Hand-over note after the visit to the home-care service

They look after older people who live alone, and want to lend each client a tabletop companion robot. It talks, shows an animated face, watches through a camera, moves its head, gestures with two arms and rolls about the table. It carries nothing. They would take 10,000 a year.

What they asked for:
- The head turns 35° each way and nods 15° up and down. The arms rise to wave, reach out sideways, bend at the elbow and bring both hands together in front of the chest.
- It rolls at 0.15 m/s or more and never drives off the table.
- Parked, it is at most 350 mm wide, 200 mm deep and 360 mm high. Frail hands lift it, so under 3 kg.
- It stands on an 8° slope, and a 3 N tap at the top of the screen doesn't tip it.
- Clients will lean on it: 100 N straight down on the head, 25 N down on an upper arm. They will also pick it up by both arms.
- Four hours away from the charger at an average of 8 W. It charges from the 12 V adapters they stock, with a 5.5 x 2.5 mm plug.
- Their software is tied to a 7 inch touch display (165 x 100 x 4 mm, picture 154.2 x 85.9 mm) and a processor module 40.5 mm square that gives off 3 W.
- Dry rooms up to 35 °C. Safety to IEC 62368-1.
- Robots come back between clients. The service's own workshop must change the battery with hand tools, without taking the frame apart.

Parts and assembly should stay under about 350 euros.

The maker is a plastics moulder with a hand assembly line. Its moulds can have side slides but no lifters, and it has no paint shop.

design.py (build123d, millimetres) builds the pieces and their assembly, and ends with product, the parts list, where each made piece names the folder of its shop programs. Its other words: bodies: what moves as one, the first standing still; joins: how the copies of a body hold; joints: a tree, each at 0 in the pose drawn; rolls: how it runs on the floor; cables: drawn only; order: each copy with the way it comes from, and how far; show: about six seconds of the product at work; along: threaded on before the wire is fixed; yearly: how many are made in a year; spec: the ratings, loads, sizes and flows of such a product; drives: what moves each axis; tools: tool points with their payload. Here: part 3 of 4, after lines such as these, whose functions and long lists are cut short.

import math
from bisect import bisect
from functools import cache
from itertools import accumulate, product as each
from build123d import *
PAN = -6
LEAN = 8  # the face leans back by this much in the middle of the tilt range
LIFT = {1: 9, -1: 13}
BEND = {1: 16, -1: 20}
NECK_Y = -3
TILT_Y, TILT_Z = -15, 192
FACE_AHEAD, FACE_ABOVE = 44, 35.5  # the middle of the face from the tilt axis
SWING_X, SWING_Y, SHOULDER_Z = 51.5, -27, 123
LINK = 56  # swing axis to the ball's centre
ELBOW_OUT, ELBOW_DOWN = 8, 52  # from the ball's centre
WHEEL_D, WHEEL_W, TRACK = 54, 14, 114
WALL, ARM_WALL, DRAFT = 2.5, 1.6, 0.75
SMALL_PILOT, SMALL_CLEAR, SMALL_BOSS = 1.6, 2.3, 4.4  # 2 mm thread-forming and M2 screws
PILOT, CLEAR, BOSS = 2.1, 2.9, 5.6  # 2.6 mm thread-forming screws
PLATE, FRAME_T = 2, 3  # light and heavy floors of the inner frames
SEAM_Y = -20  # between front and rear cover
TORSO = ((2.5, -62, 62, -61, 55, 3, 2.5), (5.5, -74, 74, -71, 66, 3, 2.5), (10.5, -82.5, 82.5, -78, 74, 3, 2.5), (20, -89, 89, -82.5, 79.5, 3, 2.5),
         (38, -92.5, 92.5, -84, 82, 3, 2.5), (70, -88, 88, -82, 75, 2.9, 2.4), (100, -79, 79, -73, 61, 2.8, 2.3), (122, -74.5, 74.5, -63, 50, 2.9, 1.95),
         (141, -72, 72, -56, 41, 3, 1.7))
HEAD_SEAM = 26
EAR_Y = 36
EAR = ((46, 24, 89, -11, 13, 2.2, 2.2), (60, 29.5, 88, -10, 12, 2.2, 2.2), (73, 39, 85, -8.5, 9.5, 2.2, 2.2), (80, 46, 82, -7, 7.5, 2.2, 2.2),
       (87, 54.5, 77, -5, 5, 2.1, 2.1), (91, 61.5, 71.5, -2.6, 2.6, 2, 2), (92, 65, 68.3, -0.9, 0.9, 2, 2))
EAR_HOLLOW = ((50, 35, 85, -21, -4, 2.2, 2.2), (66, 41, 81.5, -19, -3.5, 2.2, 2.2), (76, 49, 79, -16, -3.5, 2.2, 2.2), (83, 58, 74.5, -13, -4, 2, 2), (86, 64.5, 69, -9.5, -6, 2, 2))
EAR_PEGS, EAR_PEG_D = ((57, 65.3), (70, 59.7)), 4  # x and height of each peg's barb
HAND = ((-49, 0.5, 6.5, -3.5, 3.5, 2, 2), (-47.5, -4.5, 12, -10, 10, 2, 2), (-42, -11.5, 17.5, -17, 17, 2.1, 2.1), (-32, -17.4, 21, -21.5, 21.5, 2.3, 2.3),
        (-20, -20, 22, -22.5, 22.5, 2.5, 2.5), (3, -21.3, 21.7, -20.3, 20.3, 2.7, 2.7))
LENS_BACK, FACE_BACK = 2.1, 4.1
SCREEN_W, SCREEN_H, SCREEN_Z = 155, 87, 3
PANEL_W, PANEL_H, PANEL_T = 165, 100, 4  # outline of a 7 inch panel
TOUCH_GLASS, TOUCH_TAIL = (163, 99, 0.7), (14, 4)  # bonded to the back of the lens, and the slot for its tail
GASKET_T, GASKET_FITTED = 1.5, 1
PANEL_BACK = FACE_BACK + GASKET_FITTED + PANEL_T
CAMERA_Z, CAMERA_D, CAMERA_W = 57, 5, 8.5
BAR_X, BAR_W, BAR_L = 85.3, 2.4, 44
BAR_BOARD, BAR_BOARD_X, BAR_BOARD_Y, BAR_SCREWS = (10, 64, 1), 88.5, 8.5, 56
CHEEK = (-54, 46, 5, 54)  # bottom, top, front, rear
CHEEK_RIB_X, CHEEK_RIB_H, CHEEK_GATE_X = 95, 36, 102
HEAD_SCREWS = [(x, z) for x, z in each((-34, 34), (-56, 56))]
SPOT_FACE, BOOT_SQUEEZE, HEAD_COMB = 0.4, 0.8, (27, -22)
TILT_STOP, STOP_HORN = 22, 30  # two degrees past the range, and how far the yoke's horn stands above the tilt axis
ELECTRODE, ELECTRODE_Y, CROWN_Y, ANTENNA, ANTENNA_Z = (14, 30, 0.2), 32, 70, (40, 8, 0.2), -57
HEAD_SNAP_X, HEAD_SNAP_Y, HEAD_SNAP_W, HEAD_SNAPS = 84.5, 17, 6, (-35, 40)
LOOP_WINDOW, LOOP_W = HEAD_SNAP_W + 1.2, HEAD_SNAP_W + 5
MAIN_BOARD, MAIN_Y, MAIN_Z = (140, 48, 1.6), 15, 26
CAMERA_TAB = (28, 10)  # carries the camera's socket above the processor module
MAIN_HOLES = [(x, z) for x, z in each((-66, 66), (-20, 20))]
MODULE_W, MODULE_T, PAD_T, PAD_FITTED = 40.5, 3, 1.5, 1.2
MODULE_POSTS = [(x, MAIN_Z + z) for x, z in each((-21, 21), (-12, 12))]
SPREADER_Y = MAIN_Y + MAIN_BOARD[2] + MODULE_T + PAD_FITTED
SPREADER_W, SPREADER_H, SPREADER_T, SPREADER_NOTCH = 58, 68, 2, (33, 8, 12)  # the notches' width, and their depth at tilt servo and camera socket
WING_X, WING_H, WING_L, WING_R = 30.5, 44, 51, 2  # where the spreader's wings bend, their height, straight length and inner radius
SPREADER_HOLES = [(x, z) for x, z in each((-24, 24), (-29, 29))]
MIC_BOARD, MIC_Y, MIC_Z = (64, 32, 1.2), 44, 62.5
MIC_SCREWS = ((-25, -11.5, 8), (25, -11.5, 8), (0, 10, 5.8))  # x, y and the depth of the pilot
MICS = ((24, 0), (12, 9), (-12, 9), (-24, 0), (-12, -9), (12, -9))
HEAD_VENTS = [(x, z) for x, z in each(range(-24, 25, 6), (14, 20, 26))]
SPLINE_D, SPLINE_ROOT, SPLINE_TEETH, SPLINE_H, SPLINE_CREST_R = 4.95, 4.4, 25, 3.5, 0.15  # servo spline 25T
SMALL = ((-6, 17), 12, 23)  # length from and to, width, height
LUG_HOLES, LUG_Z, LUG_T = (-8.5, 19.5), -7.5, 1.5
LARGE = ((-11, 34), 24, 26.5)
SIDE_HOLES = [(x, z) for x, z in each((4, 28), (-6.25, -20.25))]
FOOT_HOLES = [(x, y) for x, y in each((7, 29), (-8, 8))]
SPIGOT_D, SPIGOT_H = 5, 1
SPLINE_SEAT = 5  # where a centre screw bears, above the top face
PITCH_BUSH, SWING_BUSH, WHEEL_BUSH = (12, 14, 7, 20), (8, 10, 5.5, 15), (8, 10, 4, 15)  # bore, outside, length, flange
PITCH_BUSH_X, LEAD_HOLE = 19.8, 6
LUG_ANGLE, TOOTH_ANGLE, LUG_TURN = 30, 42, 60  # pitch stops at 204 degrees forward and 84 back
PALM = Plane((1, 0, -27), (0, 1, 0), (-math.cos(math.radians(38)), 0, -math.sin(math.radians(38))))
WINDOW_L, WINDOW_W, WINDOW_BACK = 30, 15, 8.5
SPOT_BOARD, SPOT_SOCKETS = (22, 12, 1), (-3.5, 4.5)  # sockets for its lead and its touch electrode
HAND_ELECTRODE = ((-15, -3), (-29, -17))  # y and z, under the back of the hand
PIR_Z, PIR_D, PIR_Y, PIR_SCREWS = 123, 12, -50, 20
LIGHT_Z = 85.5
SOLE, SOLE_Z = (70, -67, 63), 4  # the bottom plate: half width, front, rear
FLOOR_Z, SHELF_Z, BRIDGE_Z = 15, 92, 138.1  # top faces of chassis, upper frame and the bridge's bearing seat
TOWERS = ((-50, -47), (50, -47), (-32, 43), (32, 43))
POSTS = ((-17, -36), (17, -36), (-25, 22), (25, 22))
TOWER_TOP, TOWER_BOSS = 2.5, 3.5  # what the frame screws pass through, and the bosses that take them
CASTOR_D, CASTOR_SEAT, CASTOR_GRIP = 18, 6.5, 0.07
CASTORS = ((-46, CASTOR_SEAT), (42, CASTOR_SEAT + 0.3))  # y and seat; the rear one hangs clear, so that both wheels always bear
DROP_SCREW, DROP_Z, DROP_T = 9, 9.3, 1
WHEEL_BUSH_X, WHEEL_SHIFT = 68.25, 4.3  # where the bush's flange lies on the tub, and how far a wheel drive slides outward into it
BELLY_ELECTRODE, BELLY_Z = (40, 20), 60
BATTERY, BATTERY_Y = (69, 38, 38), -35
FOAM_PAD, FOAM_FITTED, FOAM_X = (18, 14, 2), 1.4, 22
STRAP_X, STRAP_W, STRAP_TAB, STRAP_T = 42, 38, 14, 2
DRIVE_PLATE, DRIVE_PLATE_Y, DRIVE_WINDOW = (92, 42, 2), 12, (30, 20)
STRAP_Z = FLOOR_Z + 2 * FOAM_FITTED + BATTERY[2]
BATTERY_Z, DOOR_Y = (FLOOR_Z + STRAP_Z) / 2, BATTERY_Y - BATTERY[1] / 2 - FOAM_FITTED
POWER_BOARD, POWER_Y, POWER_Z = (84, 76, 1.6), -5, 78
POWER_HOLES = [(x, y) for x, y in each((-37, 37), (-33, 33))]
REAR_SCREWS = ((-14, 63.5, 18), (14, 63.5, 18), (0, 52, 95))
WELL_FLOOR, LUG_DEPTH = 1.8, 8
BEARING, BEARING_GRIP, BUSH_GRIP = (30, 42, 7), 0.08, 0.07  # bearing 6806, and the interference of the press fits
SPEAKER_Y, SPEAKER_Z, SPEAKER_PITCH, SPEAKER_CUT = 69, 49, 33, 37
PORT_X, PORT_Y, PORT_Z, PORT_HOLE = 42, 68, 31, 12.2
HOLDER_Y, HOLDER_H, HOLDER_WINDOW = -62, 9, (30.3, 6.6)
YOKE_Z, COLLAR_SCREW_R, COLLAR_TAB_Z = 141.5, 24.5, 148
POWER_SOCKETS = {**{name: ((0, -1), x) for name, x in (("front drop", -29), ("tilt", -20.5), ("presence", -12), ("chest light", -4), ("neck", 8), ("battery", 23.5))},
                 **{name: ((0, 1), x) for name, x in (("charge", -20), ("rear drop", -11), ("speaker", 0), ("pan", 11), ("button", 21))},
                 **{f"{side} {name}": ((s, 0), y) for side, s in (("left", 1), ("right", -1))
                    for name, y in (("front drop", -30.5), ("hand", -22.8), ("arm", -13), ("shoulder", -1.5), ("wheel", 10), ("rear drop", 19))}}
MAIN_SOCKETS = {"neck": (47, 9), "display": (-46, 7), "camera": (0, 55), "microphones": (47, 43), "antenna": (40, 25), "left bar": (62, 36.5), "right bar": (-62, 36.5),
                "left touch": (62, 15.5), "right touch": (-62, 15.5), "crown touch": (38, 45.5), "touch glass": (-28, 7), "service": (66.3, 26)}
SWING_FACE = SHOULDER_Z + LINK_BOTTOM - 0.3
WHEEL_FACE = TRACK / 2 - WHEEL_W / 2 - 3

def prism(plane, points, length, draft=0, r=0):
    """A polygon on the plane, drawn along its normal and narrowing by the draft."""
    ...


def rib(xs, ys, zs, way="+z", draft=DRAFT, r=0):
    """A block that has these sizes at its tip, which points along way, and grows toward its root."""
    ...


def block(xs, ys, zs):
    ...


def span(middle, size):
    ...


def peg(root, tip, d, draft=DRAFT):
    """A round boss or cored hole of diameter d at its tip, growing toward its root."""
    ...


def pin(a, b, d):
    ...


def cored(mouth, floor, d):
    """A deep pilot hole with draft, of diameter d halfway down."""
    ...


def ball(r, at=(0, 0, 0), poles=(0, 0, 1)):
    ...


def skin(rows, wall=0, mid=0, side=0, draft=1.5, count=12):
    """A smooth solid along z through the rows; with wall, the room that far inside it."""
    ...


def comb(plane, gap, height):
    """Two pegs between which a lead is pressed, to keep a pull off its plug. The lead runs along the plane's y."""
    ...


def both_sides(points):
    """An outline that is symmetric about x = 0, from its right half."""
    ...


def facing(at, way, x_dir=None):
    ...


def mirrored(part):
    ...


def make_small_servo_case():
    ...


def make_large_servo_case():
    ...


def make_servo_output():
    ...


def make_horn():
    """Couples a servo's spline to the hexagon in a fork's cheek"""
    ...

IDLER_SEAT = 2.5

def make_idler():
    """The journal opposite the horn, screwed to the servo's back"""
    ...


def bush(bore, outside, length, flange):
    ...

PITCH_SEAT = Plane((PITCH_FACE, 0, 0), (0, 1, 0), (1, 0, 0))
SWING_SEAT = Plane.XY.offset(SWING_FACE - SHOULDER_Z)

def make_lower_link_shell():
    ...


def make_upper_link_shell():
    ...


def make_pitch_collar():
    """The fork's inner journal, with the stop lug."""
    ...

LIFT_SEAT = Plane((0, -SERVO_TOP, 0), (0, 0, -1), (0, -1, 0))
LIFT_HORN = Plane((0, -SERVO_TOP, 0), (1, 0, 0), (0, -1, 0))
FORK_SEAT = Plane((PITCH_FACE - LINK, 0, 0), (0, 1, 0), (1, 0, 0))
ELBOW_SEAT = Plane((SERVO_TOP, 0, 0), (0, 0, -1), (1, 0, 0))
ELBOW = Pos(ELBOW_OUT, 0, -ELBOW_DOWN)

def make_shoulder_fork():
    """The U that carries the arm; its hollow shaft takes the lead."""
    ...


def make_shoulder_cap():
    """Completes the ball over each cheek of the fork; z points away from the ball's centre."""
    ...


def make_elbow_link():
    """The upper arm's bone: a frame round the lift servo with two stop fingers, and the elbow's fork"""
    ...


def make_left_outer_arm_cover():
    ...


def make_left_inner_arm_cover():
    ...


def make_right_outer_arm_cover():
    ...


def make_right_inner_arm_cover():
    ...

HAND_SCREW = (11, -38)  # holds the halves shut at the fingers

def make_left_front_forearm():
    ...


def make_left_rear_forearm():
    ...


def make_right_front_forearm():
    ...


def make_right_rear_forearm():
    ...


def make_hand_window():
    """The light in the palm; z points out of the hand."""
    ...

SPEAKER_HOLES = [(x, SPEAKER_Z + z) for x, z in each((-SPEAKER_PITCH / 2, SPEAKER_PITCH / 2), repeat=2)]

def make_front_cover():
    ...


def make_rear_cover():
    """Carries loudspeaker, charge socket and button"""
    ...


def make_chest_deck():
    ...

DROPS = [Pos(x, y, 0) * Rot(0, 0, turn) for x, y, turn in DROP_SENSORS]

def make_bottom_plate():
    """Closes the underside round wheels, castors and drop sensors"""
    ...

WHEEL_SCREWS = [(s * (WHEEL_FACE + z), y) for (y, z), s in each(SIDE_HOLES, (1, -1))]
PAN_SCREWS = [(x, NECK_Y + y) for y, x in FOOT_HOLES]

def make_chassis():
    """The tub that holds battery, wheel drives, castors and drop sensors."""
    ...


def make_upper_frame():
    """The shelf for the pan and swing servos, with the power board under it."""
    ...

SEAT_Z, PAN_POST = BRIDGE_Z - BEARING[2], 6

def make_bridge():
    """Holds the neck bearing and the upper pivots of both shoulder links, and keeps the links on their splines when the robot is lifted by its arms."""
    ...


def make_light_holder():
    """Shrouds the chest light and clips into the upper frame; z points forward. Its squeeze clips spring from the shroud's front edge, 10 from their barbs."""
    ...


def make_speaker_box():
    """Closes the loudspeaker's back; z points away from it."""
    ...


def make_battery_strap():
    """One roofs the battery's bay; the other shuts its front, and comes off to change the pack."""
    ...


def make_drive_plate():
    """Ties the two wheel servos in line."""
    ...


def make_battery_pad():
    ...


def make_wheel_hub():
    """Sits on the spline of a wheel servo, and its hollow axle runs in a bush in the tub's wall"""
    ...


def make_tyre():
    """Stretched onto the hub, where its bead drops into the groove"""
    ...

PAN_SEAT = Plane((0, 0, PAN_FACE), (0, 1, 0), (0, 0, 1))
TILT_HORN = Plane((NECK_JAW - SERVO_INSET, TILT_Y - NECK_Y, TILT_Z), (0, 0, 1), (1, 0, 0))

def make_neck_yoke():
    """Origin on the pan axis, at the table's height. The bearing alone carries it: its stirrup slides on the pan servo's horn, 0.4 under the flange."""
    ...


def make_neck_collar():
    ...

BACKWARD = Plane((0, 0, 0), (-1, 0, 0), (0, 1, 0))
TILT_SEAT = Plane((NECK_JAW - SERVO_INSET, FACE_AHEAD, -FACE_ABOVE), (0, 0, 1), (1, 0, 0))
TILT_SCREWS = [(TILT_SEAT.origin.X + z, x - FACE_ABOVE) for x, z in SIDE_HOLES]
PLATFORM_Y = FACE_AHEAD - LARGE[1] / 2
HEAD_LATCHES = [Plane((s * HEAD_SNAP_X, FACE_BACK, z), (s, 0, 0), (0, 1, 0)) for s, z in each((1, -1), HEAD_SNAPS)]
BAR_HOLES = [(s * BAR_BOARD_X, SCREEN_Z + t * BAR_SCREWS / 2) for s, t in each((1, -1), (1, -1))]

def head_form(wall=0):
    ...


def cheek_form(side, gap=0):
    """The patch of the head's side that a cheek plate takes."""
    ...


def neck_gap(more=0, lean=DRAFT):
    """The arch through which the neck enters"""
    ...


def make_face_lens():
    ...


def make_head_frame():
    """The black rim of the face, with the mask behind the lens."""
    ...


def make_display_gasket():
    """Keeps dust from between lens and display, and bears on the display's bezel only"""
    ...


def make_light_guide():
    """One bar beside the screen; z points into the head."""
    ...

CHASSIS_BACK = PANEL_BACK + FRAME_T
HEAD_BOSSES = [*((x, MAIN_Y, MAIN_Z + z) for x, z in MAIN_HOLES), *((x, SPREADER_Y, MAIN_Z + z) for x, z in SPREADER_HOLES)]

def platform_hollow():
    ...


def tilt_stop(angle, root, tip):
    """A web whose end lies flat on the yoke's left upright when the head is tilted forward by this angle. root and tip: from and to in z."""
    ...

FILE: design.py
def make_head_chassis():
    """Clamps the display and carries the main board and the tilt servo"""
    with BuildPart() as chassis:
        add(prism(BACKWARD.offset(PANEL_BACK), both_sides([(39, -60.5), (41, -49), (80, -49), (80, 51), (41, 51), (39, 62)]), FRAME_T, r=3))
        add(rib(span(0, 29.6), (CHASSIS_BACK, PLATFORM_Y), (-36.8, -2.2), "+y", r=3.8))
        add([peg((x, CHASSIS_BACK, z), (x, y, z), SMALL_BOSS) for x, y, z in HEAD_BOSSES])
        add([rib((s * 14, s * 76), (CHASSIS_BACK, CHASSIS_BACK + 3.5), span(z, 1.3), "+y") for s, z in each((1, -1), (-11, -33))])
        add([peg((x, CHASSIS_BACK, z), (x, MAIN_Y, z), 3) for x, z in MODULE_POSTS])  # they back the board against the thermal pad
        add([tilt_stop(-TILT_STOP, (-27, -9.6), (-16, -10)), tilt_stop(TILT_STOP, (-58, -42), (-56, -50))])
        add(comb(Plane((HEAD_COMB[0], CHASSIS_BACK, HEAD_COMB[1]), (1, 0, 0), (0, 1, 0)), 2.8, 8))
        add([platform_hollow(), *(pin((x, CHASSIS_BACK - SPOT_FACE, z), (x, CHASSIS_BACK, z), BOSS) for x, z in HEAD_SCREWS)], mode=Mode.SUBTRACT)
        add([cored((x, y, z), (x, PANEL_BACK, z), SMALL_PILOT) for x, y, z in HEAD_BOSSES], mode=Mode.SUBTRACT)
        add([pin((x, PANEL_BACK, z), (x, CHASSIS_BACK, z), CLEAR) for x, z in HEAD_SCREWS], mode=Mode.SUBTRACT)
        add([pin((x, PANEL_BACK, z), (x, PLATFORM_Y, z), SMALL_CLEAR) for x, z in TILT_SCREWS], mode=Mode.SUBTRACT)
        with BuildSketch(BACKWARD.offset(PANEL_BACK)):
            with Locations((-MAIN_SOCKETS["display"][0], -22)):  # the display's flat lead
                RectangleRounded(40, 14, 3)
            with Locations((0, MAIN_Z)):
                with GridLocations(42, 0, 3, 1):
                    RectangleRounded(26, 24, 4)
        extrude(amount=FRAME_T, mode=Mode.SUBTRACT)
    return chassis.part


def spreader_plate(reach):
    """The heat spreader laid flat, with wings that reach this far."""
    with BuildPart() as flat:
        with BuildSketch() as blank:
            Rectangle(SPREADER_W, SPREADER_H)
            Rectangle(2 * reach, WING_H)
            for y, depth in zip(span(0, SPREADER_H), SPREADER_NOTCH[1:]):
                with Locations((0, y)):
                    Rectangle(SPREADER_NOTCH[0], 2 * depth, mode=Mode.SUBTRACT)
            fillet(blank.vertices(), WING_X - SPREADER_W / 2)
            with Locations(SPREADER_HOLES):
                Circle(1.2, mode=Mode.SUBTRACT)
        extrude(amount=SPREADER_T)
    return flat.part


def make_heat_spreader():
    """Lies on the thermal pad of the processor module, with two wings that stand in the air of the head"""
    outer = WING_R + SPREADER_T
    with BuildPart() as spreader:
        with BuildSketch(Plane.XZ):
            with Locations((WING_X, outer)):
                Circle(outer)
                Circle(WING_R, mode=Mode.SUBTRACT)
                Rectangle(outer, outer, align=(Align.MIN, Align.MAX), mode=Mode.INTERSECT)
            with Locations((WING_X + WING_R, outer)):
                Rectangle(SPREADER_T, WING_L, align=Align.MIN)
        extrude(amount=WING_H / 2, both=True)
        fillet(spreader.edges().filter_by(Axis.X).group_by(Axis.Z)[-1], WING_X - SPREADER_W / 2)
        mirror(about=Plane.YZ)
        add(spreader_plate(WING_X + 5) & block(span(0, 2 * WING_X), span(0, SPREADER_H), (0, SPREADER_T)))
    return spreader.part


def loop_windows():
    return [at * block((-1, 3), span(0, LOOP_WINDOW), (HEAD_SNAP_Y - FACE_BACK - 0.03, HEAD_SNAP_Y - FACE_BACK + 2.6)) for at in HEAD_LATCHES]


def crown_holes():
    """For the microphones and the ears' pegs"""
    return [*(pin((x, MIC_Y + y, MIC_Z + 3), (x, MIC_Y + y, 80), 1.5) for x, y in MICS),
            *(pin((s * x, EAR_Y + 2, z - 2), (s * x, EAR_Y + 2, 80), EAR_PEG_D) for (x, z), s in each(EAR_PEGS, (1, -1)))]


def head_vents():
    return [peg((x, 120, z), (x, 95, z), 2.5) for x, z in HEAD_VENTS]


def cover_loops():
    """Each is a channel up to its last few millimetres, so that it grips its hook"""
    reach = HEAD_SNAP_Y - FACE_BACK
    flanges = [rib((-5.5, 0.8), span(z, 1.2), (reach + 7, 75), "-z", 0.6) for z in span(0, LOOP_W - 2.2)]
    return [at * (rib((0.05, 1.55), span(0, LOOP_W), (reach - 2.6, 75), "-z", 0.6) + flanges) for at in HEAD_LATCHES]


def make_head_cover():
    seat = MIC_Z + MIC_BOARD[2]
    with BuildPart() as cover:
        add(head_form())
        split(bisect_by=Plane((0, HEAD_SEAM + 0.05, 0), z_dir=(0, 1, 0)))
        add([neck_gap(), cheek_form(1, 0.15), cheek_form(-1, 0.15)], mode=Mode.SUBTRACT)
        with BuildPart(mode=Mode.SUBTRACT):
            add(head_form(WALL))
            add([peg((x, MIC_Y + y, 80), (x, MIC_Y + y, seat), SMALL_BOSS) for x, y, _ in MIC_SCREWS], mode=Mode.SUBTRACT)  # the microphone board goes straight up onto these
            add(cover_loops(), mode=Mode.SUBTRACT)
        add([loop & block((-99, 99), (0, CHEEK[3] + 0.5), (-70, 70)) for loop in cover_loops()])
        add([*loop_windows(), *crown_holes(), *head_vents(), *(cored((x, MIC_Y + y, seat), (x, MIC_Y + y, seat + depth), SMALL_PILOT) for x, y, depth in MIC_SCREWS)], mode=Mode.SUBTRACT)
    return cover.part


CHEEK_HOOK = (13, 21)


@cache
def make_left_cheek():
    x, z = CHEEK_RIB_X, CHEEK_RIB_H / 2
    profile = [(112, z - 0.9), (x + 0.8, z - 0.6), (x + 0.8, z + 0.2), (x - 1, z + 0.2), (x - 1, z - 0.4), (x - 1.4, z - 0.4), (x - 2.8, z + 0.4), (x - 2.8, z + 1.3), (112, z + 1.6)]
    with BuildPart() as cheek:
        add(head_form() & cheek_form(1))
        with BuildPart(mode=Mode.SUBTRACT):
            add(head_form(WALL))
            add([prism(Plane.XZ.offset(-30), [(u, t * v) for u, v in profile], 30) & rib((x - 3, 112), CHEEK_HOOK, (-30, 30), "-x") for t in (1, -1)], mode=Mode.SUBTRACT)
    return cheek.part


def make_right_cheek():
    return mirrored(make_left_cheek())


def ear_hollow():
    return Pos(0, EAR_Y, 0) * skin(EAR_HOLLOW, 0, None, 0, 0, 9)


@cache
def make_left_ear():
    with BuildPart() as ear:
        add(Pos(0, EAR_Y, 0) * skin(EAR, 0, None, 0, 0, 14))
        add([ear_hollow(), head_form()], mode=Mode.SUBTRACT)
        for x, z in EAR_PEGS:  # barbed pegs
            add([pin((x, EAR_Y + 2, z + 9), (x, EAR_Y + 2, z), EAR_PEG_D + 0.05), peg((x, EAR_Y + 2, z), (x, EAR_Y + 2, z - 3), EAR_PEG_D - 1, 16)])
    return ear.part


def make_right_ear():
    return mirrored(make_left_ear())


def make_microphone_boot():
    """Ducts from the microphones to the holes in the head cover, which squeezes them"""
    z = MIC_Z + MIC_BOARD[2]
    with BuildPart() as boot:
        with BuildSketch(Plane((0, MIC_Y, z))):
            Ellipse(28.5, 14)
            with Locations(MIC_SCREWS[2][:2]):
                Circle(SMALL_BOSS / 2 + 0.2, mode=Mode.SUBTRACT)
        extrude(amount=1.2)
        add([peg((x, MIC_Y + y, z + 1), (x, MIC_Y + y, z + 12), 5.2, 1) for x, y in MICS])
        add(head_form(WALL - BOOT_SQUEEZE), mode=Mode.INTERSECT)
        add([peg((x, MIC_Y + y, z), (x, MIC_Y + y, z + 12), 1.8) for x, y in MICS], mode=Mode.SUBTRACT)
    return boot.part


# ---------------------------------------------------------------- bare circuit boards

def board(size, r, holes=(), d=2.2):
    with BuildPart() as bare:
        with BuildSketch():
            RectangleRounded(*size[:2], r)
            if holes:
                with Locations(holes):
                    Circle(d / 2, mode=Mode.SUBTRACT)
        extrude(amount=size[2])
    return bare.part


MAIN_OUTLINE = both_sides([(MAIN_BOARD[0] / 2, -MAIN_BOARD[1] / 2), (MAIN_BOARD[0] / 2, MAIN_BOARD[1] / 2), (CAMERA_TAB[0] / 2, MAIN_BOARD[1] / 2), (CAMERA_TAB[0] / 2, MAIN_BOARD[1] / 2 + CAMERA_TAB[1])])
MIC_HOLES = [(x, -y) for x, y, _ in MIC_SCREWS]


def make_main_board():
    with BuildPart() as bare:
        add(prism(Plane.XY, MAIN_OUTLINE, MAIN_BOARD[2], r=2))
        with Locations(MAIN_HOLES):
            Hole(1.1)
    return bare.part


def make_power_board():
    return board(POWER_BOARD, 3, POWER_HOLES, 2.9)


def make_microphone_board():
    with BuildPart() as bare:
        add(board(MIC_BOARD, 2, MIC_HOLES))
        with Locations(MICS):
            Hole(0.25)
    return bare.part


def make_bar_board():
    return board(BAR_BOARD, 2, [(0, y) for y in span(0, BAR_SCREWS)])


def make_spot_board():
    return board(SPOT_BOARD, 1)


# ---------------------------------------------------------------- bought parts

def make_screw(d, length, head_d, head_h, tip):
    with BuildPart() as screw:
        with BuildSketch(Plane.XZ):
            Polygon((0, -length), (d / 2 - tip / 2, -length), (d / 2, tip - length), (d / 2, 0), (head_d / 2, 0), (head_d / 2, head_h / 2), (head_d / 3, head_h), (0, head_h), align=None)
        revolve(axis=Axis.Z)
        with Locations((0, 0, head_h)):
            Box(d, d / 4, head_h, mode=Mode.SUBTRACT)
            Box(d / 4, d, head_h, mode=Mode.SUBTRACT)
    return screw.part


def make_display():
    return board((PANEL_W, PANEL_H, PANEL_T), 3)


def foil(room, wall, patch):
    """A touch electrode, as it lies on the inside of its cover"""
    with BuildPart() as electrode:
        add(room(wall) & patch)
        add(room(wall + ELECTRODE[2]), mode=Mode.SUBTRACT)
    return electrode.part


def make_touch_electrode():
    return foil(head_form, WALL, block((90, 120), span(ELECTRODE_Y, ELECTRODE[0]), span(0, ELECTRODE[1])))


def make_crown_electrode():
    return foil(head_form, WALL, block(span(0, ELECTRODE[1]), span(CROWN_Y, ELECTRODE[0]), (40, 80)))


def make_belly_electrode():
    return foil(lambda wall: skin(TORSO, wall, SEAM_Y, -1, count=16), WALL, block(span(0, BELLY_ELECTRODE[0]), (-90, -70), span(BELLY_Z, BELLY_ELECTRODE[1])))


def make_hand_electrode():
    return foil(lambda wall: skin(HAND, wall, 0, -1, count=11), ARM_WALL, block((8, 30), *HAND_ELECTRODE))


def make_camera():
    with BuildPart() as camera:
        add([block(span(0, CAMERA_W), span(0, CAMERA_W), (0, PANEL_BACK - FACE_BACK)), pin((0, 0, 0), (0, 0, LENS_BACK - FACE_BACK + 0.2), CAMERA_D - 0.2)])
        add(peg((0, 0, LENS_BACK - FACE_BACK), (0, 0, -1), 1.6, 40), mode=Mode.SUBTRACT)
    return camera.part


def make_presence_sensor():
    """z points out through the lens."""
    reach = 10.6
    with BuildPart() as sensor:
        add([Pos(0, 0, -1.2) * board((PIR_SCREWS + 6, PIR_D + 1, 1.2), 1, [(x, 0) for x in span(0, PIR_SCREWS)]), pin((0, 0, 0), (0, 0, reach), PIR_D - 0.2)])
        add(peg((0, 0, reach + 0.1), (0, 0, reach - 1.2), 7.6, 40), mode=Mode.SUBTRACT)
        add(ball(4.2, (0, 0, reach - 3)))
    return sensor.part


def make_drop_sensor():
    with BuildPart() as sensor:
        add([Pos(DROP_SCREW / 2 - 1, 0, 0) * board((DROP_SCREW + 9, 7, DROP_T), 1, [(DROP_SCREW / 2 + 1, 0)]), block(span(0, 7), span(0, 4), (SOLE_Z + 0.6 - DROP_Z, 0))])
    return sensor.part


def make_battery():
    with BuildPart() as pack:
        with BuildSketch(Plane.YZ):
            RectangleRounded(*BATTERY[1:], 9.3)
        extrude(amount=BATTERY[0] / 2, both=True)
    return pack.part


def make_loudspeaker():
    """The flange lies on z = 0, and the cone faces +z."""
    r = SPEAKER_CUT / 2
    with BuildPart() as speaker:
        with BuildSketch(Plane.XZ):
            Polygon((0, -18), (14, -18), (14, -16), (15, -16), (15, -10), (14, -10), (14, -8), (r - 2, -8), (r - 0.6, 0), (r + 1, 0), (r + 1, 2), (r - 1, 2), (r - 1, 1.2), (r - 5, 1.2),
                    (5.6, -4.3), (0, -2.4), align=None)
        revolve(axis=Axis.Z)
        with BuildSketch():
            RectangleRounded(SPEAKER_PITCH + 6.4, SPEAKER_PITCH + 6.4, 3.2)
            Circle(r - 1, mode=Mode.SUBTRACT)
            with GridLocations(SPEAKER_PITCH, SPEAKER_PITCH, 2, 2):
                Circle(1.6, mode=Mode.SUBTRACT)
        extrude(amount=0.8)
    return speaker.part

CASTOR_BALL = 12


def make_castor_housing():
    with BuildPart() as housing:
        add(pin((0, 0, 0), (0, 0, 9.5), CASTOR_D))
        fillet(housing.faces().sort_by(Axis.Z)[-1].edges(), 2.1)
        add([pin((0, 0, -2), (0, 0, 0), CASTOR_D + 4), peg((0, 0, 0), (0, 0, -2.5), 13.1, 50)])
        add(ball(CASTOR_BALL / 2 + 0.1, (0, 0, CASTOR_BALL / 2 - CASTOR_SEAT)), mode=Mode.SUBTRACT)
    return housing.part


def make_castor_ball():
    with BuildPart() as sphere:
        with Locations((0, 0, CASTOR_BALL / 2 - CASTOR_SEAT)):
            Sphere(CASTOR_BALL / 2)
    return sphere.part


RACE_R, RACE_BALL = sum(BEARING[:2]) / 4, 3


def make_bearing_ring(r0, r1):
    with BuildPart() as ring:
        with BuildSketch(Plane.XZ) as section:
            with Locations(((r0 + r1) / 2, BEARING[2] / 2)):
                Rectangle(r1 - r0, BEARING[2])
            chamfer(section.vertices(), 0.3)
            with Locations((RACE_R, BEARING[2] / 2)):
                Circle(RACE_BALL * 0.52, mode=Mode.SUBTRACT)
        revolve(axis=Axis.Z)
    return ring.part


def make_bearing_balls():
    with BuildPart() as balls:
        with BuildSketch(Plane.XZ):  # the cage
            with Locations((RACE_R, BEARING[2] / 2 + 0.6)):
                Rectangle(1, 2.4)
        revolve(axis=Axis.Z)
        with Locations((0, 0, BEARING[2] / 2)):
            with PolarLocations(RACE_R, 22):
                Sphere(RACE_BALL / 2)
    return balls.part


def make_charge_socket():
    """Barrel socket 5.5 x 2.5; the panel's face is z = 0."""
    with BuildPart() as socket:
        add([pin((0, 0, -14), (0, 0, 0), 12) & block(span(0, 12), span(0, 11), (-14, 0)), pin((0, 0, 0), (0, 0, 2), 13.8)])
        chamfer(socket.faces().sort_by(Axis.Z)[-1].edges(), 0.5)
        add(pin((0, 0, -8), (0, 0, 2), 6.3), mode=Mode.SUBTRACT)
        add([pin((0, 0, -8), (0, 0, 1), 2.45), *(block(span(0, 2.2), span(y, 0.4), (-18.5, -14)) for y in (-4, 0, 4))])
    return socket.part


BUTTON_TRAVEL = 1.5


def make_button_body():
    with BuildPart() as body:
        add([pin((0, 0, -18), (0, 0, 0), 10), pin((0, 0, -12), (0, 0, 0), 12), pin((0, 0, 0), (0, 0, 1.5), 14)])
        chamfer(body.faces().sort_by(Axis.Z)[-1].edges(), 0.8)
        add([block(span(x, 0.5), span(0, 2.2), (-23, -18)) for x in (-2.5, 2.5)])
        add(pin((0, 0, -1.1 - BUTTON_TRAVEL), (0, 0, 2), 9.2), mode=Mode.SUBTRACT)
    return body.part


def make_button():
    with BuildPart() as button:
        add(pin((0, 0, -1), (0, 0, 1.8), 9))
        fillet(button.faces().sort_by(Axis.Z)[-1].edges(), 0.25)
    return button.part


def make_panel_nut():
    with BuildPart() as nut:
        with BuildSketch(Plane.XY.offset(-2)):
            RegularPolygon(7, 6, major_radius=False)
            Circle(6, mode=Mode.SUBTRACT)
        extrude(amount=-3)
    return nut.part


# ---------------------------------------------------------------- where everything stands; the left copy comes first

def seat(plane):
    return plane.location


SIDES = (1, -1)
UP, DOWN, AHEAD, BEHIND = (0, 0, 1), (0, 0, -1), (0, -1, 0), (0, 1, 0)
HERE = Location()
NECK = Pos(0, NECK_Y, 0) * Rot(0, 0, PAN)
TILT = NECK * Pos(0, TILT_Y - NECK_Y, TILT_Z) * Rot(-LEAN, 0, 0)
FACE = TILT * Pos(0, -FACE_AHEAD, FACE_ABOVE)
TURNED = {1: HERE, -1: Rot(0, 0, 180)}
LINKS = {s: Pos(s * SWING_X, SWING_Y, SHOULDER_Z) * TURNED[s] for s in SIDES}
BALLS = {s: Pos(s * (SWING_X + LINK), SWING_Y, SHOULDER_Z) for s in SIDES}
FORKS = {s: BALLS[s] * Rot(0, 90 - 90 * s, 0) for s in SIDES}
ARMS = {s: BALLS[s] * Rot(0, -s * LIFT[s], 0) for s in SIDES}
HANDS = {s: ARMS[s] * Pos(s * ELBOW_OUT, 0, -ELBOW_DOWN) * Rot(-BEND[s], 0, 0) for s in SIDES}
PALMS = [HANDS[s] * TURNED[s] * seat(PALM) for s in SIDES]

SWING_CASES = [facing((s * SWING_X, SWING_Y, SWING_FACE), UP, BEHIND) for s in SIDES]
SWING_OUTPUTS = [LINKS[s] * seat(SWING_SEAT) for s in SIDES]
PITCH_CASES = [LINKS[s] * seat(PITCH_SEAT) for s in SIDES]
PITCH_OUTPUTS = [FORKS[s] * seat(FORK_SEAT) for s in SIDES]
LIFT_CASES = [ARMS[s] * seat(LIFT_SEAT) for s in SIDES]
LIFT_OUTPUTS = [FORKS[s] * seat(LIFT_HORN) for s in SIDES]
ELBOW_CASES = [HANDS[s] * TURNED[s] * seat(ELBOW_SEAT) for s in SIDES]
ELBOW_OUTPUTS = [ARMS[s] * TURNED[s] * ELBOW * seat(ELBOW_SEAT) for s in SIDES]
WHEELS = [facing((s * WHEEL_FACE, 0, WHEEL_D / 2), (s, 0, 0), BEHIND) for s in SIDES]
PAN_CASE, PAN_OUTPUT = Pos(0, NECK_Y, 0) * seat(PAN_SEAT), NECK * seat(PAN_SEAT)
TILT_CASE, TILT_OUTPUT = FACE * seat(TILT_SEAT), NECK * seat(TILT_HORN)
HORNS = [*LIFT_OUTPUTS, *ELBOW_OUTPUTS, TILT_OUTPUT]
IDLERS = [case * Pos(0, 0, -size[2]) * Rot(180, 0, 0) for case, size in zip([*LIFT_CASES, *ELBOW_CASES, TILT_CASE], [SMALL] * 4 + [LARGE])]
CENTRE = Pos(0, 0, SPLINE_SEAT)
SPEAKER = facing((0, SPEAKER_Y - 2, SPEAKER_Z), BEHIND, (1, 0, 0))
SOCKET, BUTTON = (facing((x, PORT_Y, PORT_Z), BEHIND, (1, 0, 0)) for x in (-PORT_X, PORT_X))
CHEST = facing((0, HOLDER_Y, LIGHT_Z), AHEAD, (1, 0, 0))
POWER = facing((0, POWER_Y, POWER_Z), DOWN, (1, 0, 0))
STRAPS = [Pos(0, BATTERY_Y, STRAP_Z), facing((0, DOOR_Y, BATTERY_Z), AHEAD, (1, 0, 0))]


def in_head(x, y, z, way=BEHIND, x_dir=(-1, 0, 0)):
    return FACE * facing((x, y, z), way, x_dir)


BAR_BOARDS = [in_head(s * BAR_BOARD_X, BAR_BOARD_Y + BAR_BOARD[2], SCREEN_Z, AHEAD, (s, 0, 0)) for s in SIDES]
MAIN = in_head(0, MAIN_Y, MAIN_Z)
MIC = in_head(0, MIC_Y, MIC_Z + MIC_BOARD[2], DOWN, (1, 0, 0))

if __name__ == "__main__":
    small_case, large_case, output = make_small_servo_case(), make_large_servo_case(), make_servo_output()
    machine_screw, long_screw = make_screw(2, 5, 4, 1.6, 0.3), make_screw(2, 6, 4, 1.6, 0.3)
    short_screw, small_screw, screw = make_screw(2, 5, 3.8, 1.66, 1.5), make_screw(2, 6, 3.8, 1.66, 1.5), make_screw(2.6, 8, 4.9, 2.16, 2)
    pad, hub, tyre, horn, idler, cap, fork, bone = make_battery_pad(), make_wheel_hub(), make_tyre(), make_horn(), make_idler(), make_shoulder_cap(), make_shoulder_fork(), make_elbow_link()
    lower_shell, upper_shell, window, spot, guide, bar = make_lower_link_shell(), make_upper_link_shell(), make_hand_window(), make_spot_board(), make_light_guide(), make_bar_board()
    castor, castor_ball, drop, nut, swing_bush, pitch_bush = make_castor_housing(), make_castor_ball(), make_drop_sensor(), make_panel_nut(), bush(*SWING_BUSH), bush(*PITCH_BUSH)
    electrode, hand_electrode, strap, collar, wheel_bush = make_touch_electrode(), make_hand_electrode(), make_battery_strap(), make_pitch_collar(), bush(*WHEEL_BUSH)
    assembly = Compound(children=[
        HERE * make_chassis(),  # Chassis-1
        *[Pos(0, y, z) * castor for y, z in CASTORS],  # Castor housing
        *[Pos(0, y, z) * castor_ball for y, z in CASTORS],  # Castor ball
        *[facing((s * WHEEL_BUSH_X, 0, WHEEL_D / 2), (-s, 0, 0)) * wheel_bush for s in SIDES],  # Wheel bush
        *[at * large_case for at in WHEELS],  # Wheel servo
        *[at * output for at in WHEELS],  # Wheel servo output
        *[at * hub for at in WHEELS],  # Wheel hub
        *[at * tyre for at in WHEELS],  # Tyre
        *[at * CENTRE * machine_screw for at in WHEELS],  # Wheel screw
        *[facing((x, y, FLOOR_Z - FRAME_T), DOWN) * long_screw for x, y in WHEEL_SCREWS],  # Wheel servo screw
        Pos(0, DRIVE_PLATE_Y, FLOOR_Z + LARGE[1]) * make_drive_plate(),  # Drive plate-1
        *[Pos(x, y, FLOOR_Z + LARGE[1] + DRIVE_PLATE[2]) * machine_screw for x, y in WHEEL_SCREWS],  # Drive plate screw
        *[at * Pos(s * FOAM_X, 0, -FOAM_PAD[2]) * pad for at, s in each([Pos(0, BATTERY_Y, FLOOR_Z + FOAM_PAD[2]), *STRAPS], SIDES)],  # Battery pad
        Pos(0, BATTERY_Y, BATTERY_Z) * make_battery(),  # Battery-1
        *[at * strap for at in STRAPS],  # Battery strap
        *[at * Pos(s * STRAP_X, 0, STRAP_T) * screw for at, s in each(STRAPS, SIDES)],  # Strap screw
        HERE * make_upper_frame(),  # Upper frame-1
        *[facing((x, y, SHELF_Z - FRAME_T - TOWER_TOP), DOWN) * screw for x, y in TOWERS],  # Frame screw
        PAN_CASE * large_case,  # Pan servo-1
        PAN_OUTPUT * output,  # Pan servo output-1
        *[facing((x, y, SHELF_Z - FRAME_T), DOWN) * long_screw for x, y in PAN_SCREWS],  # Pan servo screw
        *[at * small_case for at in SWING_CASES],  # Swing servo
        *[at * output for at in SWING_OUTPUTS],  # Swing servo output
        *[at * Pos(x, 0, LUG_Z + LUG_T) * small_screw for at, x in each(SWING_CASES, LUG_HOLES)],  # Swing servo screw
        POWER * make_power_board(),  # Power board-1
        *[POWER * Pos(x, y, POWER_BOARD[2]) * screw for x, y in POWER_HOLES],  # Power board screw
        CHEST * make_light_holder(),  # Light holder-1
        *[at * spot for at in [*(palm * Pos(0, 0, WINDOW_BACK - SPOT_BOARD[2]) * Rot(0, 0, 90) for palm in PALMS), CHEST]],  # Spot board
        HERE * make_bridge(),  # Bridge-1
        *[Pos(x, y, BRIDGE_Z) * screw for x, y in POSTS],  # Bridge screw
        *[facing((s * SWING_X, SWING_Y, BRIDGE_Z - PLATE), DOWN) * swing_bush for s in SIDES],  # Swing bush
        Pos(0, NECK_Y, SEAT_Z) * make_bearing_ring(RACE_R + 0.9, BEARING[1] / 2),  # Bearing outer ring-1
        Pos(0, NECK_Y, SEAT_Z) * make_bearing_balls(),  # Bearing balls-1
        Pos(0, NECK_Y, SEAT_Z) * make_bearing_ring(BEARING[0] / 2, RACE_R - 0.9),  # Bearing inner ring-1
        HERE * make_chest_deck(),  # Chest deck-1
        HERE * make_rear_cover(),  # Rear cover-1
        *[facing((x, y + WELL_FLOOR, z), BEHIND) * screw for x, y, z in REAR_SCREWS],  # Rear cover screw
        SPEAKER * make_loudspeaker(),  # Loudspeaker-1
        SPEAKER * Rot(180, 0, 0) * make_speaker_box(),  # Speaker box-1
        *[facing((x, SPEAKER_Y - 2 - ARM_WALL, z), AHEAD) * screw for x, z in SPEAKER_HOLES],  # Speaker screw
        SOCKET * make_charge_socket(),  # Charge socket-1
        SOCKET * nut,  # Socket nut-1
        BUTTON * make_button_body(),  # Button body-1
        BUTTON * make_button(),  # Button-1
        BUTTON * nut,  # Button nut-1
        HERE * make_front_cover(),  # Front cover-1
        facing((0, PIR_Y, PIR_Z), AHEAD, (1, 0, 0)) * make_presence_sensor(),  # Presence sensor-1
        *[facing((x, PIR_Y + 1.2, PIR_Z), BEHIND) * small_screw for x in span(0, PIR_SCREWS)],  # Presence sensor screw
        HERE * make_belly_electrode(),  # Belly electrode-1
        HERE * make_bottom_plate(),  # Bottom plate-1
        *[at * Pos(0, 0, DROP_Z) * drop for at in DROPS],  # Drop sensor
        *[at * facing((DROP_SCREW, 0, DROP_Z), DOWN) * short_screw for at in DROPS],  # Drop sensor screw
        *[LINKS[s] * lower_shell for s in SIDES],  # Lower link shell
        *[LINKS[s] * upper_shell for s in SIDES],  # Upper link shell
        *[at * small_case for at in PITCH_CASES],  # Pitch servo
        *[at * output for at in PITCH_OUTPUTS],  # Pitch servo output
        *[LINKS[s] * facing((PITCH_BUSH_X, 0, 0), (-1, 0, 0)) * pitch_bush for s in SIDES],  # Pitch bush
        *[FORKS[s] * fork for s in SIDES],  # Shoulder fork
        *[at * Rot(0, 0, s * LUG_TURN) * collar for at, s in zip(PITCH_CASES, SIDES)],  # Pitch collar
        *[at * CENTRE * machine_screw for at in PITCH_OUTPUTS],  # Fork screw
        *[FORKS[s] * Rot(a, 0, 0) * cap for s, a in each(SIDES, (90, -90))],  # Shoulder cap
        *[at * small_case for at in LIFT_CASES],  # Lift servo
        *[at * output for at in LIFT_OUTPUTS],  # Lift servo output
        *[at * Pos(x, 0, LUG_Z + LUG_T) * small_screw for at, x in each(LIFT_CASES, LUG_HOLES)],  # Lift servo screw
        *[ARMS[s] * TURNED[s] * bone for s in SIDES],  # Elbow link
        ARMS[1] * make_left_inner_arm_cover(),  # Left inner arm cover-1
        ARMS[1] * make_left_outer_arm_cover(),  # Left outer arm cover-1
        ARMS[-1] * make_right_inner_arm_cover(),  # Right inner arm cover-1
        ARMS[-1] * make_right_outer_arm_cover(),  # Right outer arm cover-1
        *[at * small_case for at in ELBOW_CASES],  # Elbow servo
        *[at * output for at in ELBOW_OUTPUTS],  # Elbow servo output
        HANDS[1] * make_left_front_forearm(),  # Left front forearm-1
        HANDS[1] * make_left_rear_forearm(),  # Left rear forearm-1
        HANDS[-1] * make_right_front_forearm(),  # Right front forearm-1
        HANDS[-1] * make_right_rear_forearm(),  # Right rear forearm-1
        *[HANDS[s] * facing((s * HAND_SCREW[0], WELL_FLOOR, HAND_SCREW[1]), BEHIND) * small_screw for s in SIDES],  # Forearm screw
        *[at * window for at in PALMS],  # Hand window
        *[HANDS[s] * TURNED[s] * hand_electrode for s in SIDES],  # Hand electrode
        *[at * horn for at in [*HORNS, PAN_OUTPUT]],  # Horn
        *[at * CENTRE * machine_screw for at in HORNS],  # Horn screw
        *[at * idler for at in IDLERS],  # Idler
        *[at * Pos(0, 0, IDLER_SEAT) * long_screw for at in IDLERS],  # Idler screw
        NECK * make_neck_yoke(),  # Neck yoke-1
        PAN_OUTPUT * CENTRE * machine_screw,  # Yoke screw-1
        NECK * make_neck_collar(),  # Neck collar-1
        *[NECK * Pos(s * COLLAR_SCREW_R, 0, COLLAR_TAB_Z + PLATE) * screw for s in SIDES],  # Collar screw
        FACE * make_head_frame(),  # Head frame-1
        FACE * make_face_lens(),  # Face lens-1
        in_head(0, LENS_BACK, 0) * board(TOUCH_GLASS, 1),  # Touch glass-1
        in_head(0, FACE_BACK, 0) * make_display_gasket(),  # Display gasket-1
        in_head(0, FACE_BACK + GASKET_FITTED, 0) * make_display(),  # Display-1
        in_head(0, FACE_BACK, CAMERA_Z) * make_camera(),  # Camera-1
        *[in_head(s * BAR_X, FACE_BACK, SCREEN_Z) * guide for s in SIDES],  # Light guide
        *[at * bar for at in BAR_BOARDS],  # Bar board
        *[in_head(x, BAR_BOARD_Y + BAR_BOARD[2], z) * short_screw for x, z in BAR_HOLES],  # Bar board screw
        *[FACE * Rot(0, 90 - 90 * s, 0) * electrode for s in SIDES],  # Touch electrode
        FACE * make_head_chassis(),  # Head chassis-1
        *[in_head(x, CHASSIS_BACK - SPOT_FACE, z) * screw for x, z in HEAD_SCREWS],  # Head chassis screw
        TILT_CASE * large_case,  # Tilt servo-1
        TILT_OUTPUT * output,  # Tilt servo output-1
        *[in_head(x, PLATFORM_Y - PLATE, z, AHEAD) * machine_screw for x, z in TILT_SCREWS],  # Tilt servo screw
        MAIN * make_main_board(),  # Main board-1
        *[MAIN * Pos(x, y, MAIN_BOARD[2]) * small_screw for x, y in MAIN_HOLES],  # Main board screw
        MAIN * Pos(0, 0, MAIN_BOARD[2]) * board((MODULE_W, MODULE_W, MODULE_T), 0.5),  # Processor module-1
        MAIN * Pos(0, 0, MAIN_BOARD[2] + MODULE_T) * board((MODULE_W - 4, MODULE_W - 4, PAD_T), 1),  # Thermal pad-1
        in_head(0, SPREADER_Y, MAIN_Z) * make_heat_spreader(),  # Heat spreader-1
        *[in_head(x, SPREADER_Y + SPREADER_T, MAIN_Z + z) * small_screw for x, z in SPREADER_HOLES],  # Heat spreader screw
        in_head(0, FACE_BACK, ANTENNA_Z) * board(ANTENNA, 1),  # Antenna-1
        FACE * make_left_cheek(),  # Left cheek-1
        FACE * make_right_cheek(),  # Right cheek-1
        FACE * make_head_cover(),  # Head cover-1
        MIC * make_microphone_board(),  # Microphone board-1
        *[MIC * Pos(x, y, MIC_BOARD[2]) * small_screw for x, y in MIC_HOLES],  # Microphone board screw
        FACE * make_microphone_boot(),  # Microphone boot-1
        FACE * make_crown_electrode(),  # Crown electrode-1
        FACE * make_left_ear(),  # Left ear-1
        FACE * make_right_ear(),  # Right ear-1
    ])


# ---------------------------------------------------------------- the product

def point(at, x=0, y=0, z=0):
    return [round(v, 3) for v in (at * Pos(x, y, z)).position]


def toward(at, way):
    return [round(v, 6) for v in (at * Pos(*way)).position - at.position]


def copies(name, *numbers):
    return [f"{name}-{n}" for n in numbers or (1,)]


def made(material, finish, *names):
    return {name: {"folder": name.lower().replace(" ", "_"), "material": material, "finish": finish} for name in names}


def bought(what, *names, **more):
    return {name: {"bought": what, **more} for name in names}


def thread(a, b, d=2, pitch=0.4, male=False):
    return {"male": male, "d": d, "pitch": pitch, "from": list(a), "to": list(b)}


def put(names, way=UP, travel=30, at=HERE):
    return {"put": [names] if isinstance(names, str) else names, "from": toward(at, way), "travel": travel}


def slide_in(name, *moves, at=HERE):
    return {"put": [name], "path": [toward(at, move) for move in moves]}


def group(name, first, steps, way, travel, at=HERE):
    return [{"group": name, "steps": [{"put": [first] if isinstance(first, str) else first}, *steps]}, put("@" + name, way, travel, at)]


def servo(name, n=1):
    return [f"{name} servo-{n}", f"{name} servo output-{n}"]


def hinge(name, on, moves, at, axis, limits=None, pose=0):
    return {"name": name, "type": "hinge", "on": on, "moves": moves, "at": point(at), "axis": toward(at, axis), **({"range": [v - pose for v in limits]} if limits else {})}


def coupling(n):
    """Horn and idler go in from opposite sides, each with its screw."""
    return [put(f"{name}-{n}", UP, 12, places[n - 1]) for name, places in (("Horn", HORNS), ("Horn screw", HORNS), ("Idler", IDLERS), ("Idler screw", IDLERS))]


def arm_steps(s, n, side):
    inward, outward, hand, arm, word = (-s, 0, 0), (s, 0, 0), HANDS[s], ARMS[s], side.lower()
    foil_step = put(f"Hand electrode-{n}", (0, s, 0), 25, hand)
    rear = [put(f"{side} rear forearm-1", BEHIND, 30, hand)] if s > 0 else group(f"{word} rear forearm", f"{side} rear forearm-1", [foil_step], BEHIND, 30, hand)
    forearm = [*[foil_step] * (s > 0), put(servo("Elbow", n), BEHIND, 30, hand), *group(f"{word} light", f"Hand window-{n}", [put(f"Spot board-{n}", DOWN, 10, PALMS[n - 1])], BEHIND, 40, hand),
               *rear, put(f"Forearm screw-{n}", BEHIND, 30, hand), put(f"Elbow link-{n}", UP, 40, arm), *coupling(n + 2), put(servo("Lift", n), AHEAD, 30, arm), put(copies("Lift servo screw", 2 * n - 1, 2 * n), AHEAD, 20, arm),
               put(f"{side} inner arm cover-1", inward, 40, arm), put(f"{side} outer arm cover-1", outward, 40, arm)]
    shoulder = [put(f"Pitch bush-{n}", inward, 25), put(f"Pitch collar-{n}", inward, 10), put(servo("Pitch", n), inward, 10), put(f"Fork screw-{n}", outward, 40), put(f"Lower link shell-{n}", DOWN), put(f"Upper link shell-{n}"),
                put(f"@{word} forearm", outward, 50), *coupling(n), put(f"Shoulder cap-{2 * n - 1}", AHEAD, 15), put(f"Shoulder cap-{2 * n}", BEHIND, 15)]
    return [group(f"{word} forearm", f"{side} front forearm-1", forearm, UP, 0)[0], *group(f"{word} arm", f"Shoulder fork-{n}", shoulder, UP, 120)]


def arm_bodies(n, side):
    word = side.lower()
    return {f"{word} link": [f"{name}-{n}" for name in ("Lower link shell", "Upper link shell", "Swing servo output", "Pitch servo", "Pitch bush")],
            f"{word} fork": [*(f"{name}-{n}" for name in ("Shoulder fork", "Pitch collar", "Pitch servo output", "Fork screw", "Lift servo output", "Horn", "Horn screw")), *copies("Shoulder cap", 2 * n - 1, 2 * n)],
            f"{word} arm": [*(f"{name}-{n}" for name in ("Elbow link", "Lift servo", "Idler", "Idler screw", "Elbow servo output")), *copies("Lift servo screw", 2 * n - 1, 2 * n),
                            f"Horn-{n + 2}", f"Horn screw-{n + 2}", f"{side} inner arm cover-1", f"{side} outer arm cover-1"],
            f"{word} hand": [*(f"{name}-{n}" for name in ("Elbow servo", "Hand window", "Spot board", "Hand electrode", "Forearm screw")), f"Idler-{n + 2}", f"Idler screw-{n + 2}", f"{side} front forearm-1", f"{side} rear forearm-1"],
            f"{word} wheel": [f"{name}-{n}" for name in ("Wheel hub", "Tyre", "Wheel servo output", "Wheel screw")]}


def arm_joints(s, n, side):
    word = side.lower()
    # The ranges are the servos' programmed limits; pan, tilt, pitch and lift have moulded stops a little beyond them.
    # Only to settle the head on its stop does the controller let the tilt servo past its limit.
    return [hinge(f"{word} swing", "body", f"{word} link", LINKS[s], (0, 0, -s), (-5, 85)),
            hinge(f"{word} pitch", f"{word} link", f"{word} fork", BALLS[s], (-1, 0, 0), (-70, 200)),
            hinge(f"{word} lift", f"{word} fork", f"{word} arm", BALLS[s], (0, -s, 0), (-3, 100), LIFT[s]),
            hinge(f"{word} elbow", f"{word} arm", f"{word} hand", HANDS[s], (-1, 0, 0), (0, 80), BEND[s]),
            hinge(f"{word} wheel", "body", f"{word} wheel", Pos(s * TRACK / 2, 0, WHEEL_D / 2), (1, 0, 0))]


def arm_joins(n, side):
    return [[f"Tyre-{n}", f"Wheel hub-{n}", "press"],  # stretched on by 2.6 per cent
            [f"Castor housing-{n}", "Chassis-1", "press"], [f"Swing bush-{n}", "Bridge-1", "press"], [f"Wheel bush-{n}", "Chassis-1", "press"],
            [f"Pitch collar-{n}", f"Shoulder fork-{n}", "press"], [f"Hand electrode-{n}", f"{side} {'front' if n == 1 else 'rear'} forearm-1", "glue"],
            [f"Upper link shell-{n}", f"Lower link shell-{n}", "snap"], [f"Lower link shell-{n}", f"Swing servo output-{n}", "press"],
            *([cap_, f"Shoulder fork-{n}", "snap"] for cap_ in copies("Shoulder cap", 2 * n - 1, 2 * n)),
            [f"{side} outer arm cover-1", f"{side} inner arm cover-1", "snap"], [f"{side} rear forearm-1", f"{side} front forearm-1", "snap"],
            [f"{side} cheek-1", "Head frame-1", "snap"], [f"{side} ear-1", "Head cover-1", "snap"], [f"Touch electrode-{n}", f"{side} cheek-1", "glue"],
            [f"Battery pad-{n}", "Chassis-1", "glue"], [f"Battery pad-{n + 2}", "Battery strap-1", "glue"], [f"Battery pad-{n + 4}", "Battery strap-2", "glue"]]


BOTH = ((1, 1, "Left"), (-1, 2, "Right"))
FOUR, SIX = (1, 2, 3, 4), (1, 2, 3, 4, 5, 6)
WHITE, BLACK, GREY = "white plastic", "black plastic", "dark grey plastic"
SMALL_SERVO = "serial bus servo 32 x 12 x 27.5, 7.4 V 1.2 A, 0.44 N m, with gearbox, ball bearings, 12-bit encoder, 3 A bus sockets and metal M2 insert"
LARGE_SERVO = "serial bus servo 45 x 24 x 31, 7.4 V 1.5 A, 0.8 N m, with gearbox, encoder and metal M2 inserts"
OUTPUT_THREAD = [thread((0, 0, SPLINE_H), (0, 0, -2))]
SMALL_THREADS = [thread((0, 0, -SMALL[2] - SPIGOT_H), (0, 0, -SMALL[2] + 4))]
LARGE_THREADS = [thread((0, 0, -LARGE[2] - SPIGOT_H), (0, 0, -LARGE[2] + 4)), *(thread((x, y, -LARGE[2]), (x, y, -LARGE[2] + 4)) for x, y in FOOT_HOLES),
                 *(thread((x, s * LARGE[1] / 2, z), (x, s * (LARGE[1] / 2 - 4.5), z)) for (x, z), s in each(SIDE_HOLES, SIDES))]
ARM_AXES, BIG_AXES = ("Swing", "Pitch", "Lift", "Elbow"), ("Wheel", "Pan", "Tilt")
NUT_THREAD = [thread((0, 0, -2), (0, 0, -5), 12, 1)]

# The flat leads of display, touch glass and camera are locked in their sockets before the heat spreader goes on.
HEAD_STEPS = [
    *group("lens", "Face lens-1", [put("Touch glass-1", BEHIND, 10, FACE)], AHEAD, 10, FACE), put("Antenna-1", BEHIND, 30, FACE), put("Display gasket-1", BEHIND, 30, FACE),
    put(["Display-1", "Camera-1"], BEHIND, 30, FACE), put(copies("Light guide", 1, 2), BEHIND, 30, FACE), put(copies("Bar board", 1, 2), BEHIND, 30, FACE), put(copies("Bar board screw", *FOUR), BEHIND, 30, FACE),
    put("@head chassis", BEHIND, 30, FACE), put(copies("Head chassis screw", *FOUR), BEHIND, 30, FACE), put("@main board", BEHIND, 50, FACE), put(copies("Main board screw", *FOUR), BEHIND, 20, FACE),
    put("Thermal pad-1", BEHIND, 50, FACE), put("Heat spreader-1", BEHIND, 50, FACE), put(copies("Heat spreader screw", *FOUR), BEHIND, 20, FACE)]
HEAD_CHASSIS_STEPS = [put(servo("Tilt"), BEHIND, 10, FACE), put(copies("Tilt servo screw", *FOUR), AHEAD, 35, FACE)]
ORDER = [
    {"put": ["Chassis-1"]},
    *(put([f"Castor housing-{n}", f"Castor ball-{n}"], DOWN, 15) for n in (1, 2)),
    *(slide_in(f"Wheel bush-{n}", (-5 * s, 0, 0), (0, 0, 100)) for s, n, _ in BOTH),
    *(step for s, n, side in BOTH for step in (
        group(f"{side.lower()} hub", f"Wheel hub-{n}", [put(f"Tyre-{n}", (s, 0, 0), 25)], UP, 0)[0],
        group(f"{side.lower()} wheel", servo("Wheel", n), [put(f"@{side.lower()} hub", (s, 0, 0), 10), put(f"Wheel screw-{n}", (s, 0, 0), 30)], UP, 0)[0],
        slide_in(f"@{side.lower()} wheel", (-s * WHEEL_SHIFT, 0, 0), (0, 0, 100)))),
    put(copies("Wheel servo screw", *range(1, 9)), DOWN, 15), put("Drive plate-1", UP, 60), put(copies("Drive plate screw", *range(1, 9)), UP, 60),
    put(copies("Drop sensor", *SIX), DOWN, 15), put(copies("Drop sensor screw", *SIX), DOWN, 15),
    put(copies("Battery pad", 1, 2), UP, 80),
    *group("strap", "Battery strap-1", [put(copies("Battery pad", 3, 4), DOWN, 5)], UP, 40), put(copies("Strap screw", 1, 2), UP, 45),
    group("chest light", "Light holder-1", [put("Spot board-3", BEHIND, 10)], UP, 0)[0],
    *group("upper frame", "Upper frame-1", [
        put(servo("Pan"), UP, 50), put(copies("Pan servo screw", *FOUR), DOWN, 20), *(put(servo("Swing", n), UP, 30) for n in (1, 2)), put(copies("Swing servo screw", *FOUR), UP, 20),
        put("Power board-1", DOWN, 10), put(copies("Power board screw", *FOUR), DOWN, 15), put("@chest light", AHEAD, 10)], UP, 30),
    put(copies("Frame screw", *FOUR), DOWN, 95),
    *(step for arm in BOTH for step in arm_steps(*arm)),
    # The yoke is pressed into the neck bearing on the bench, with the inner ring backed from below. The pan horn centres the bridge on the servo before the bridge is screwed down.
    *group("bridge", "Bridge-1", [put(copies("Swing bush", 1, 2), DOWN, 15), put(["Bearing outer ring-1", "Bearing balls-1", "Bearing inner ring-1"], UP, 15), put("Neck yoke-1", UP, 35)], UP, 30),
    put("Horn-6", UP, 110), put("Yoke screw-1", UP, 110), put(copies("Bridge screw", *FOUR), UP, 20), put("Chest deck-1", UP, 100), put("Neck collar-1", UP, 90),
    put(copies("Collar screw", 1, 2), UP, 60),
    group("main board", "Main board-1", [put("Processor module-1", BEHIND, 10, FACE)], UP, 0)[0],
    group("head chassis", "Head chassis-1", HEAD_CHASSIS_STEPS, UP, 0)[0],
    *group("head", "Head frame-1", HEAD_STEPS, UP, 85), *coupling(5),
    *(step for s, n, side in BOTH for step in group(f"{side.lower()} cheek", f"{side} cheek-1", [put(f"Touch electrode-{n}", (-s, 0, 0), 25, FACE)], (s, 0, 0), 35, FACE)),
    group("microphones", "Microphone board-1", [put("Microphone boot-1", UP, 10, FACE)], UP, 0)[0],
    *group("head cover", "Head cover-1", [
        slide_in("Crown electrode-1", (0, 0, -20), (0, -70, 0), at=FACE), slide_in("@microphones", (0, 0, -15), (0, -50, 0), at=FACE),
        put(copies("Microphone board screw", 1, 2, 3), DOWN, 145, FACE)], BEHIND, 100, FACE),
    put(["Left ear-1", "Right ear-1"], UP, 20, FACE),
    *group("rear cover", "Rear cover-1", [
        put("Loudspeaker-1", AHEAD, 100), put("Speaker box-1", AHEAD, 100), put(copies("Speaker screw", *FOUR), AHEAD, 100), put("Charge socket-1", BEHIND, 35),
        put(["Button body-1", "Button-1"], BEHIND, 40), put(["Socket nut-1", "Button nut-1"], AHEAD, 100)], BEHIND, 100),
    put(copies("Rear cover screw", 1, 2, 3), BEHIND, 30),
    put("Battery-1", AHEAD, 55), *group("front strap", "Battery strap-2", [put(copies("Battery pad", 5, 6), BEHIND, 5)], AHEAD, 20), put(copies("Strap screw", 3, 4), AHEAD, 20),
    *group("front cover", "Front cover-1", [put("Belly electrode-1", BEHIND, 70), put("Presence sensor-1", BEHIND, 50), put(copies("Presence sensor screw", 1, 2), BEHIND, 50)], AHEAD, 70),
    put("Bottom plate-1", DOWN, 25)]


def along(body, at, *points):
    return [(body, point(at, *p)) for p in points]


def fixed(*points):
    return along("body", HERE, *points)


def lead(d, colours, *runs):
    """A lead with one core, d thick, of each colour; they lie side by side and run smoothly through the points."""
    stops, colours = [stop for run in runs for stop in run], colours.split()
    ways = [(Vector(b[1]) - Vector(a[1])).normalized() for a, b in zip(stops, stops[1:])]
    ways = [ways[0], *((a + b).normalized() for a, b in zip(ways, ways[1:])), ways[-1]]
    r, across = d / 2 / math.sin(math.pi / len(colours)) if colours[1:] else 0, Plane((0, 0, 0), z_dir=ways[0]).x_dir
    cores = [{"d": d, "finish": f"{colour} rubber", "through": []} for colour in colours]
    for (body, at), way in zip(stops, ways):
        across = (across - way * across.dot(way)).normalized()
        for k, core in enumerate(cores):
            place = Vector(at) + across.rotate(Axis((0, 0, 0), way), 360 * k / len(cores)) * r
            core["through"].append([body, [round(v, 2) for v in place], [round(v, 4) for v in way]])
    return cores


def on_edge(socket, out):
    """The place on the power board that lies this far outside the mouth of a socket."""
    (x, y), place = POWER_SOCKETS[socket]
    return (x * (POWER_BOARD[0] / 2 + out), place) if x else (place, POWER_Y + y * (POWER_BOARD[1] / 2 + out))


def plug(socket, height=2.4):
    z = POWER_Z - POWER_BOARD[2]
    return fixed((*on_edge(socket, -8), z), (*on_edge(socket, 0), z - height), (*on_edge(socket, 7), z - height))


def turned_back(socket, height=2.4, r=4.4):
    """A lead leaves its plug and turns up and back over the board."""
    z = POWER_Z - POWER_BOARD[2] - height + r
    return plug(socket, height) + fixed(*((*on_edge(socket, 7 + r * math.sin(a)), z - r * math.cos(a)) for a in map(math.radians, (30, 60, 90, 120, 150, 180))))


def behind(socket):
    x, z = MAIN_SOCKETS[socket]
    return along("head", FACE, (x, MAIN_Y + MAIN_BOARD[2], z), (x, MAIN_Y + 7, z))


BUS, PAIR, SENSOR, SPOT, FLAT = "red black white", "red black", "red black yellow", "red blue black yellow", "orange"
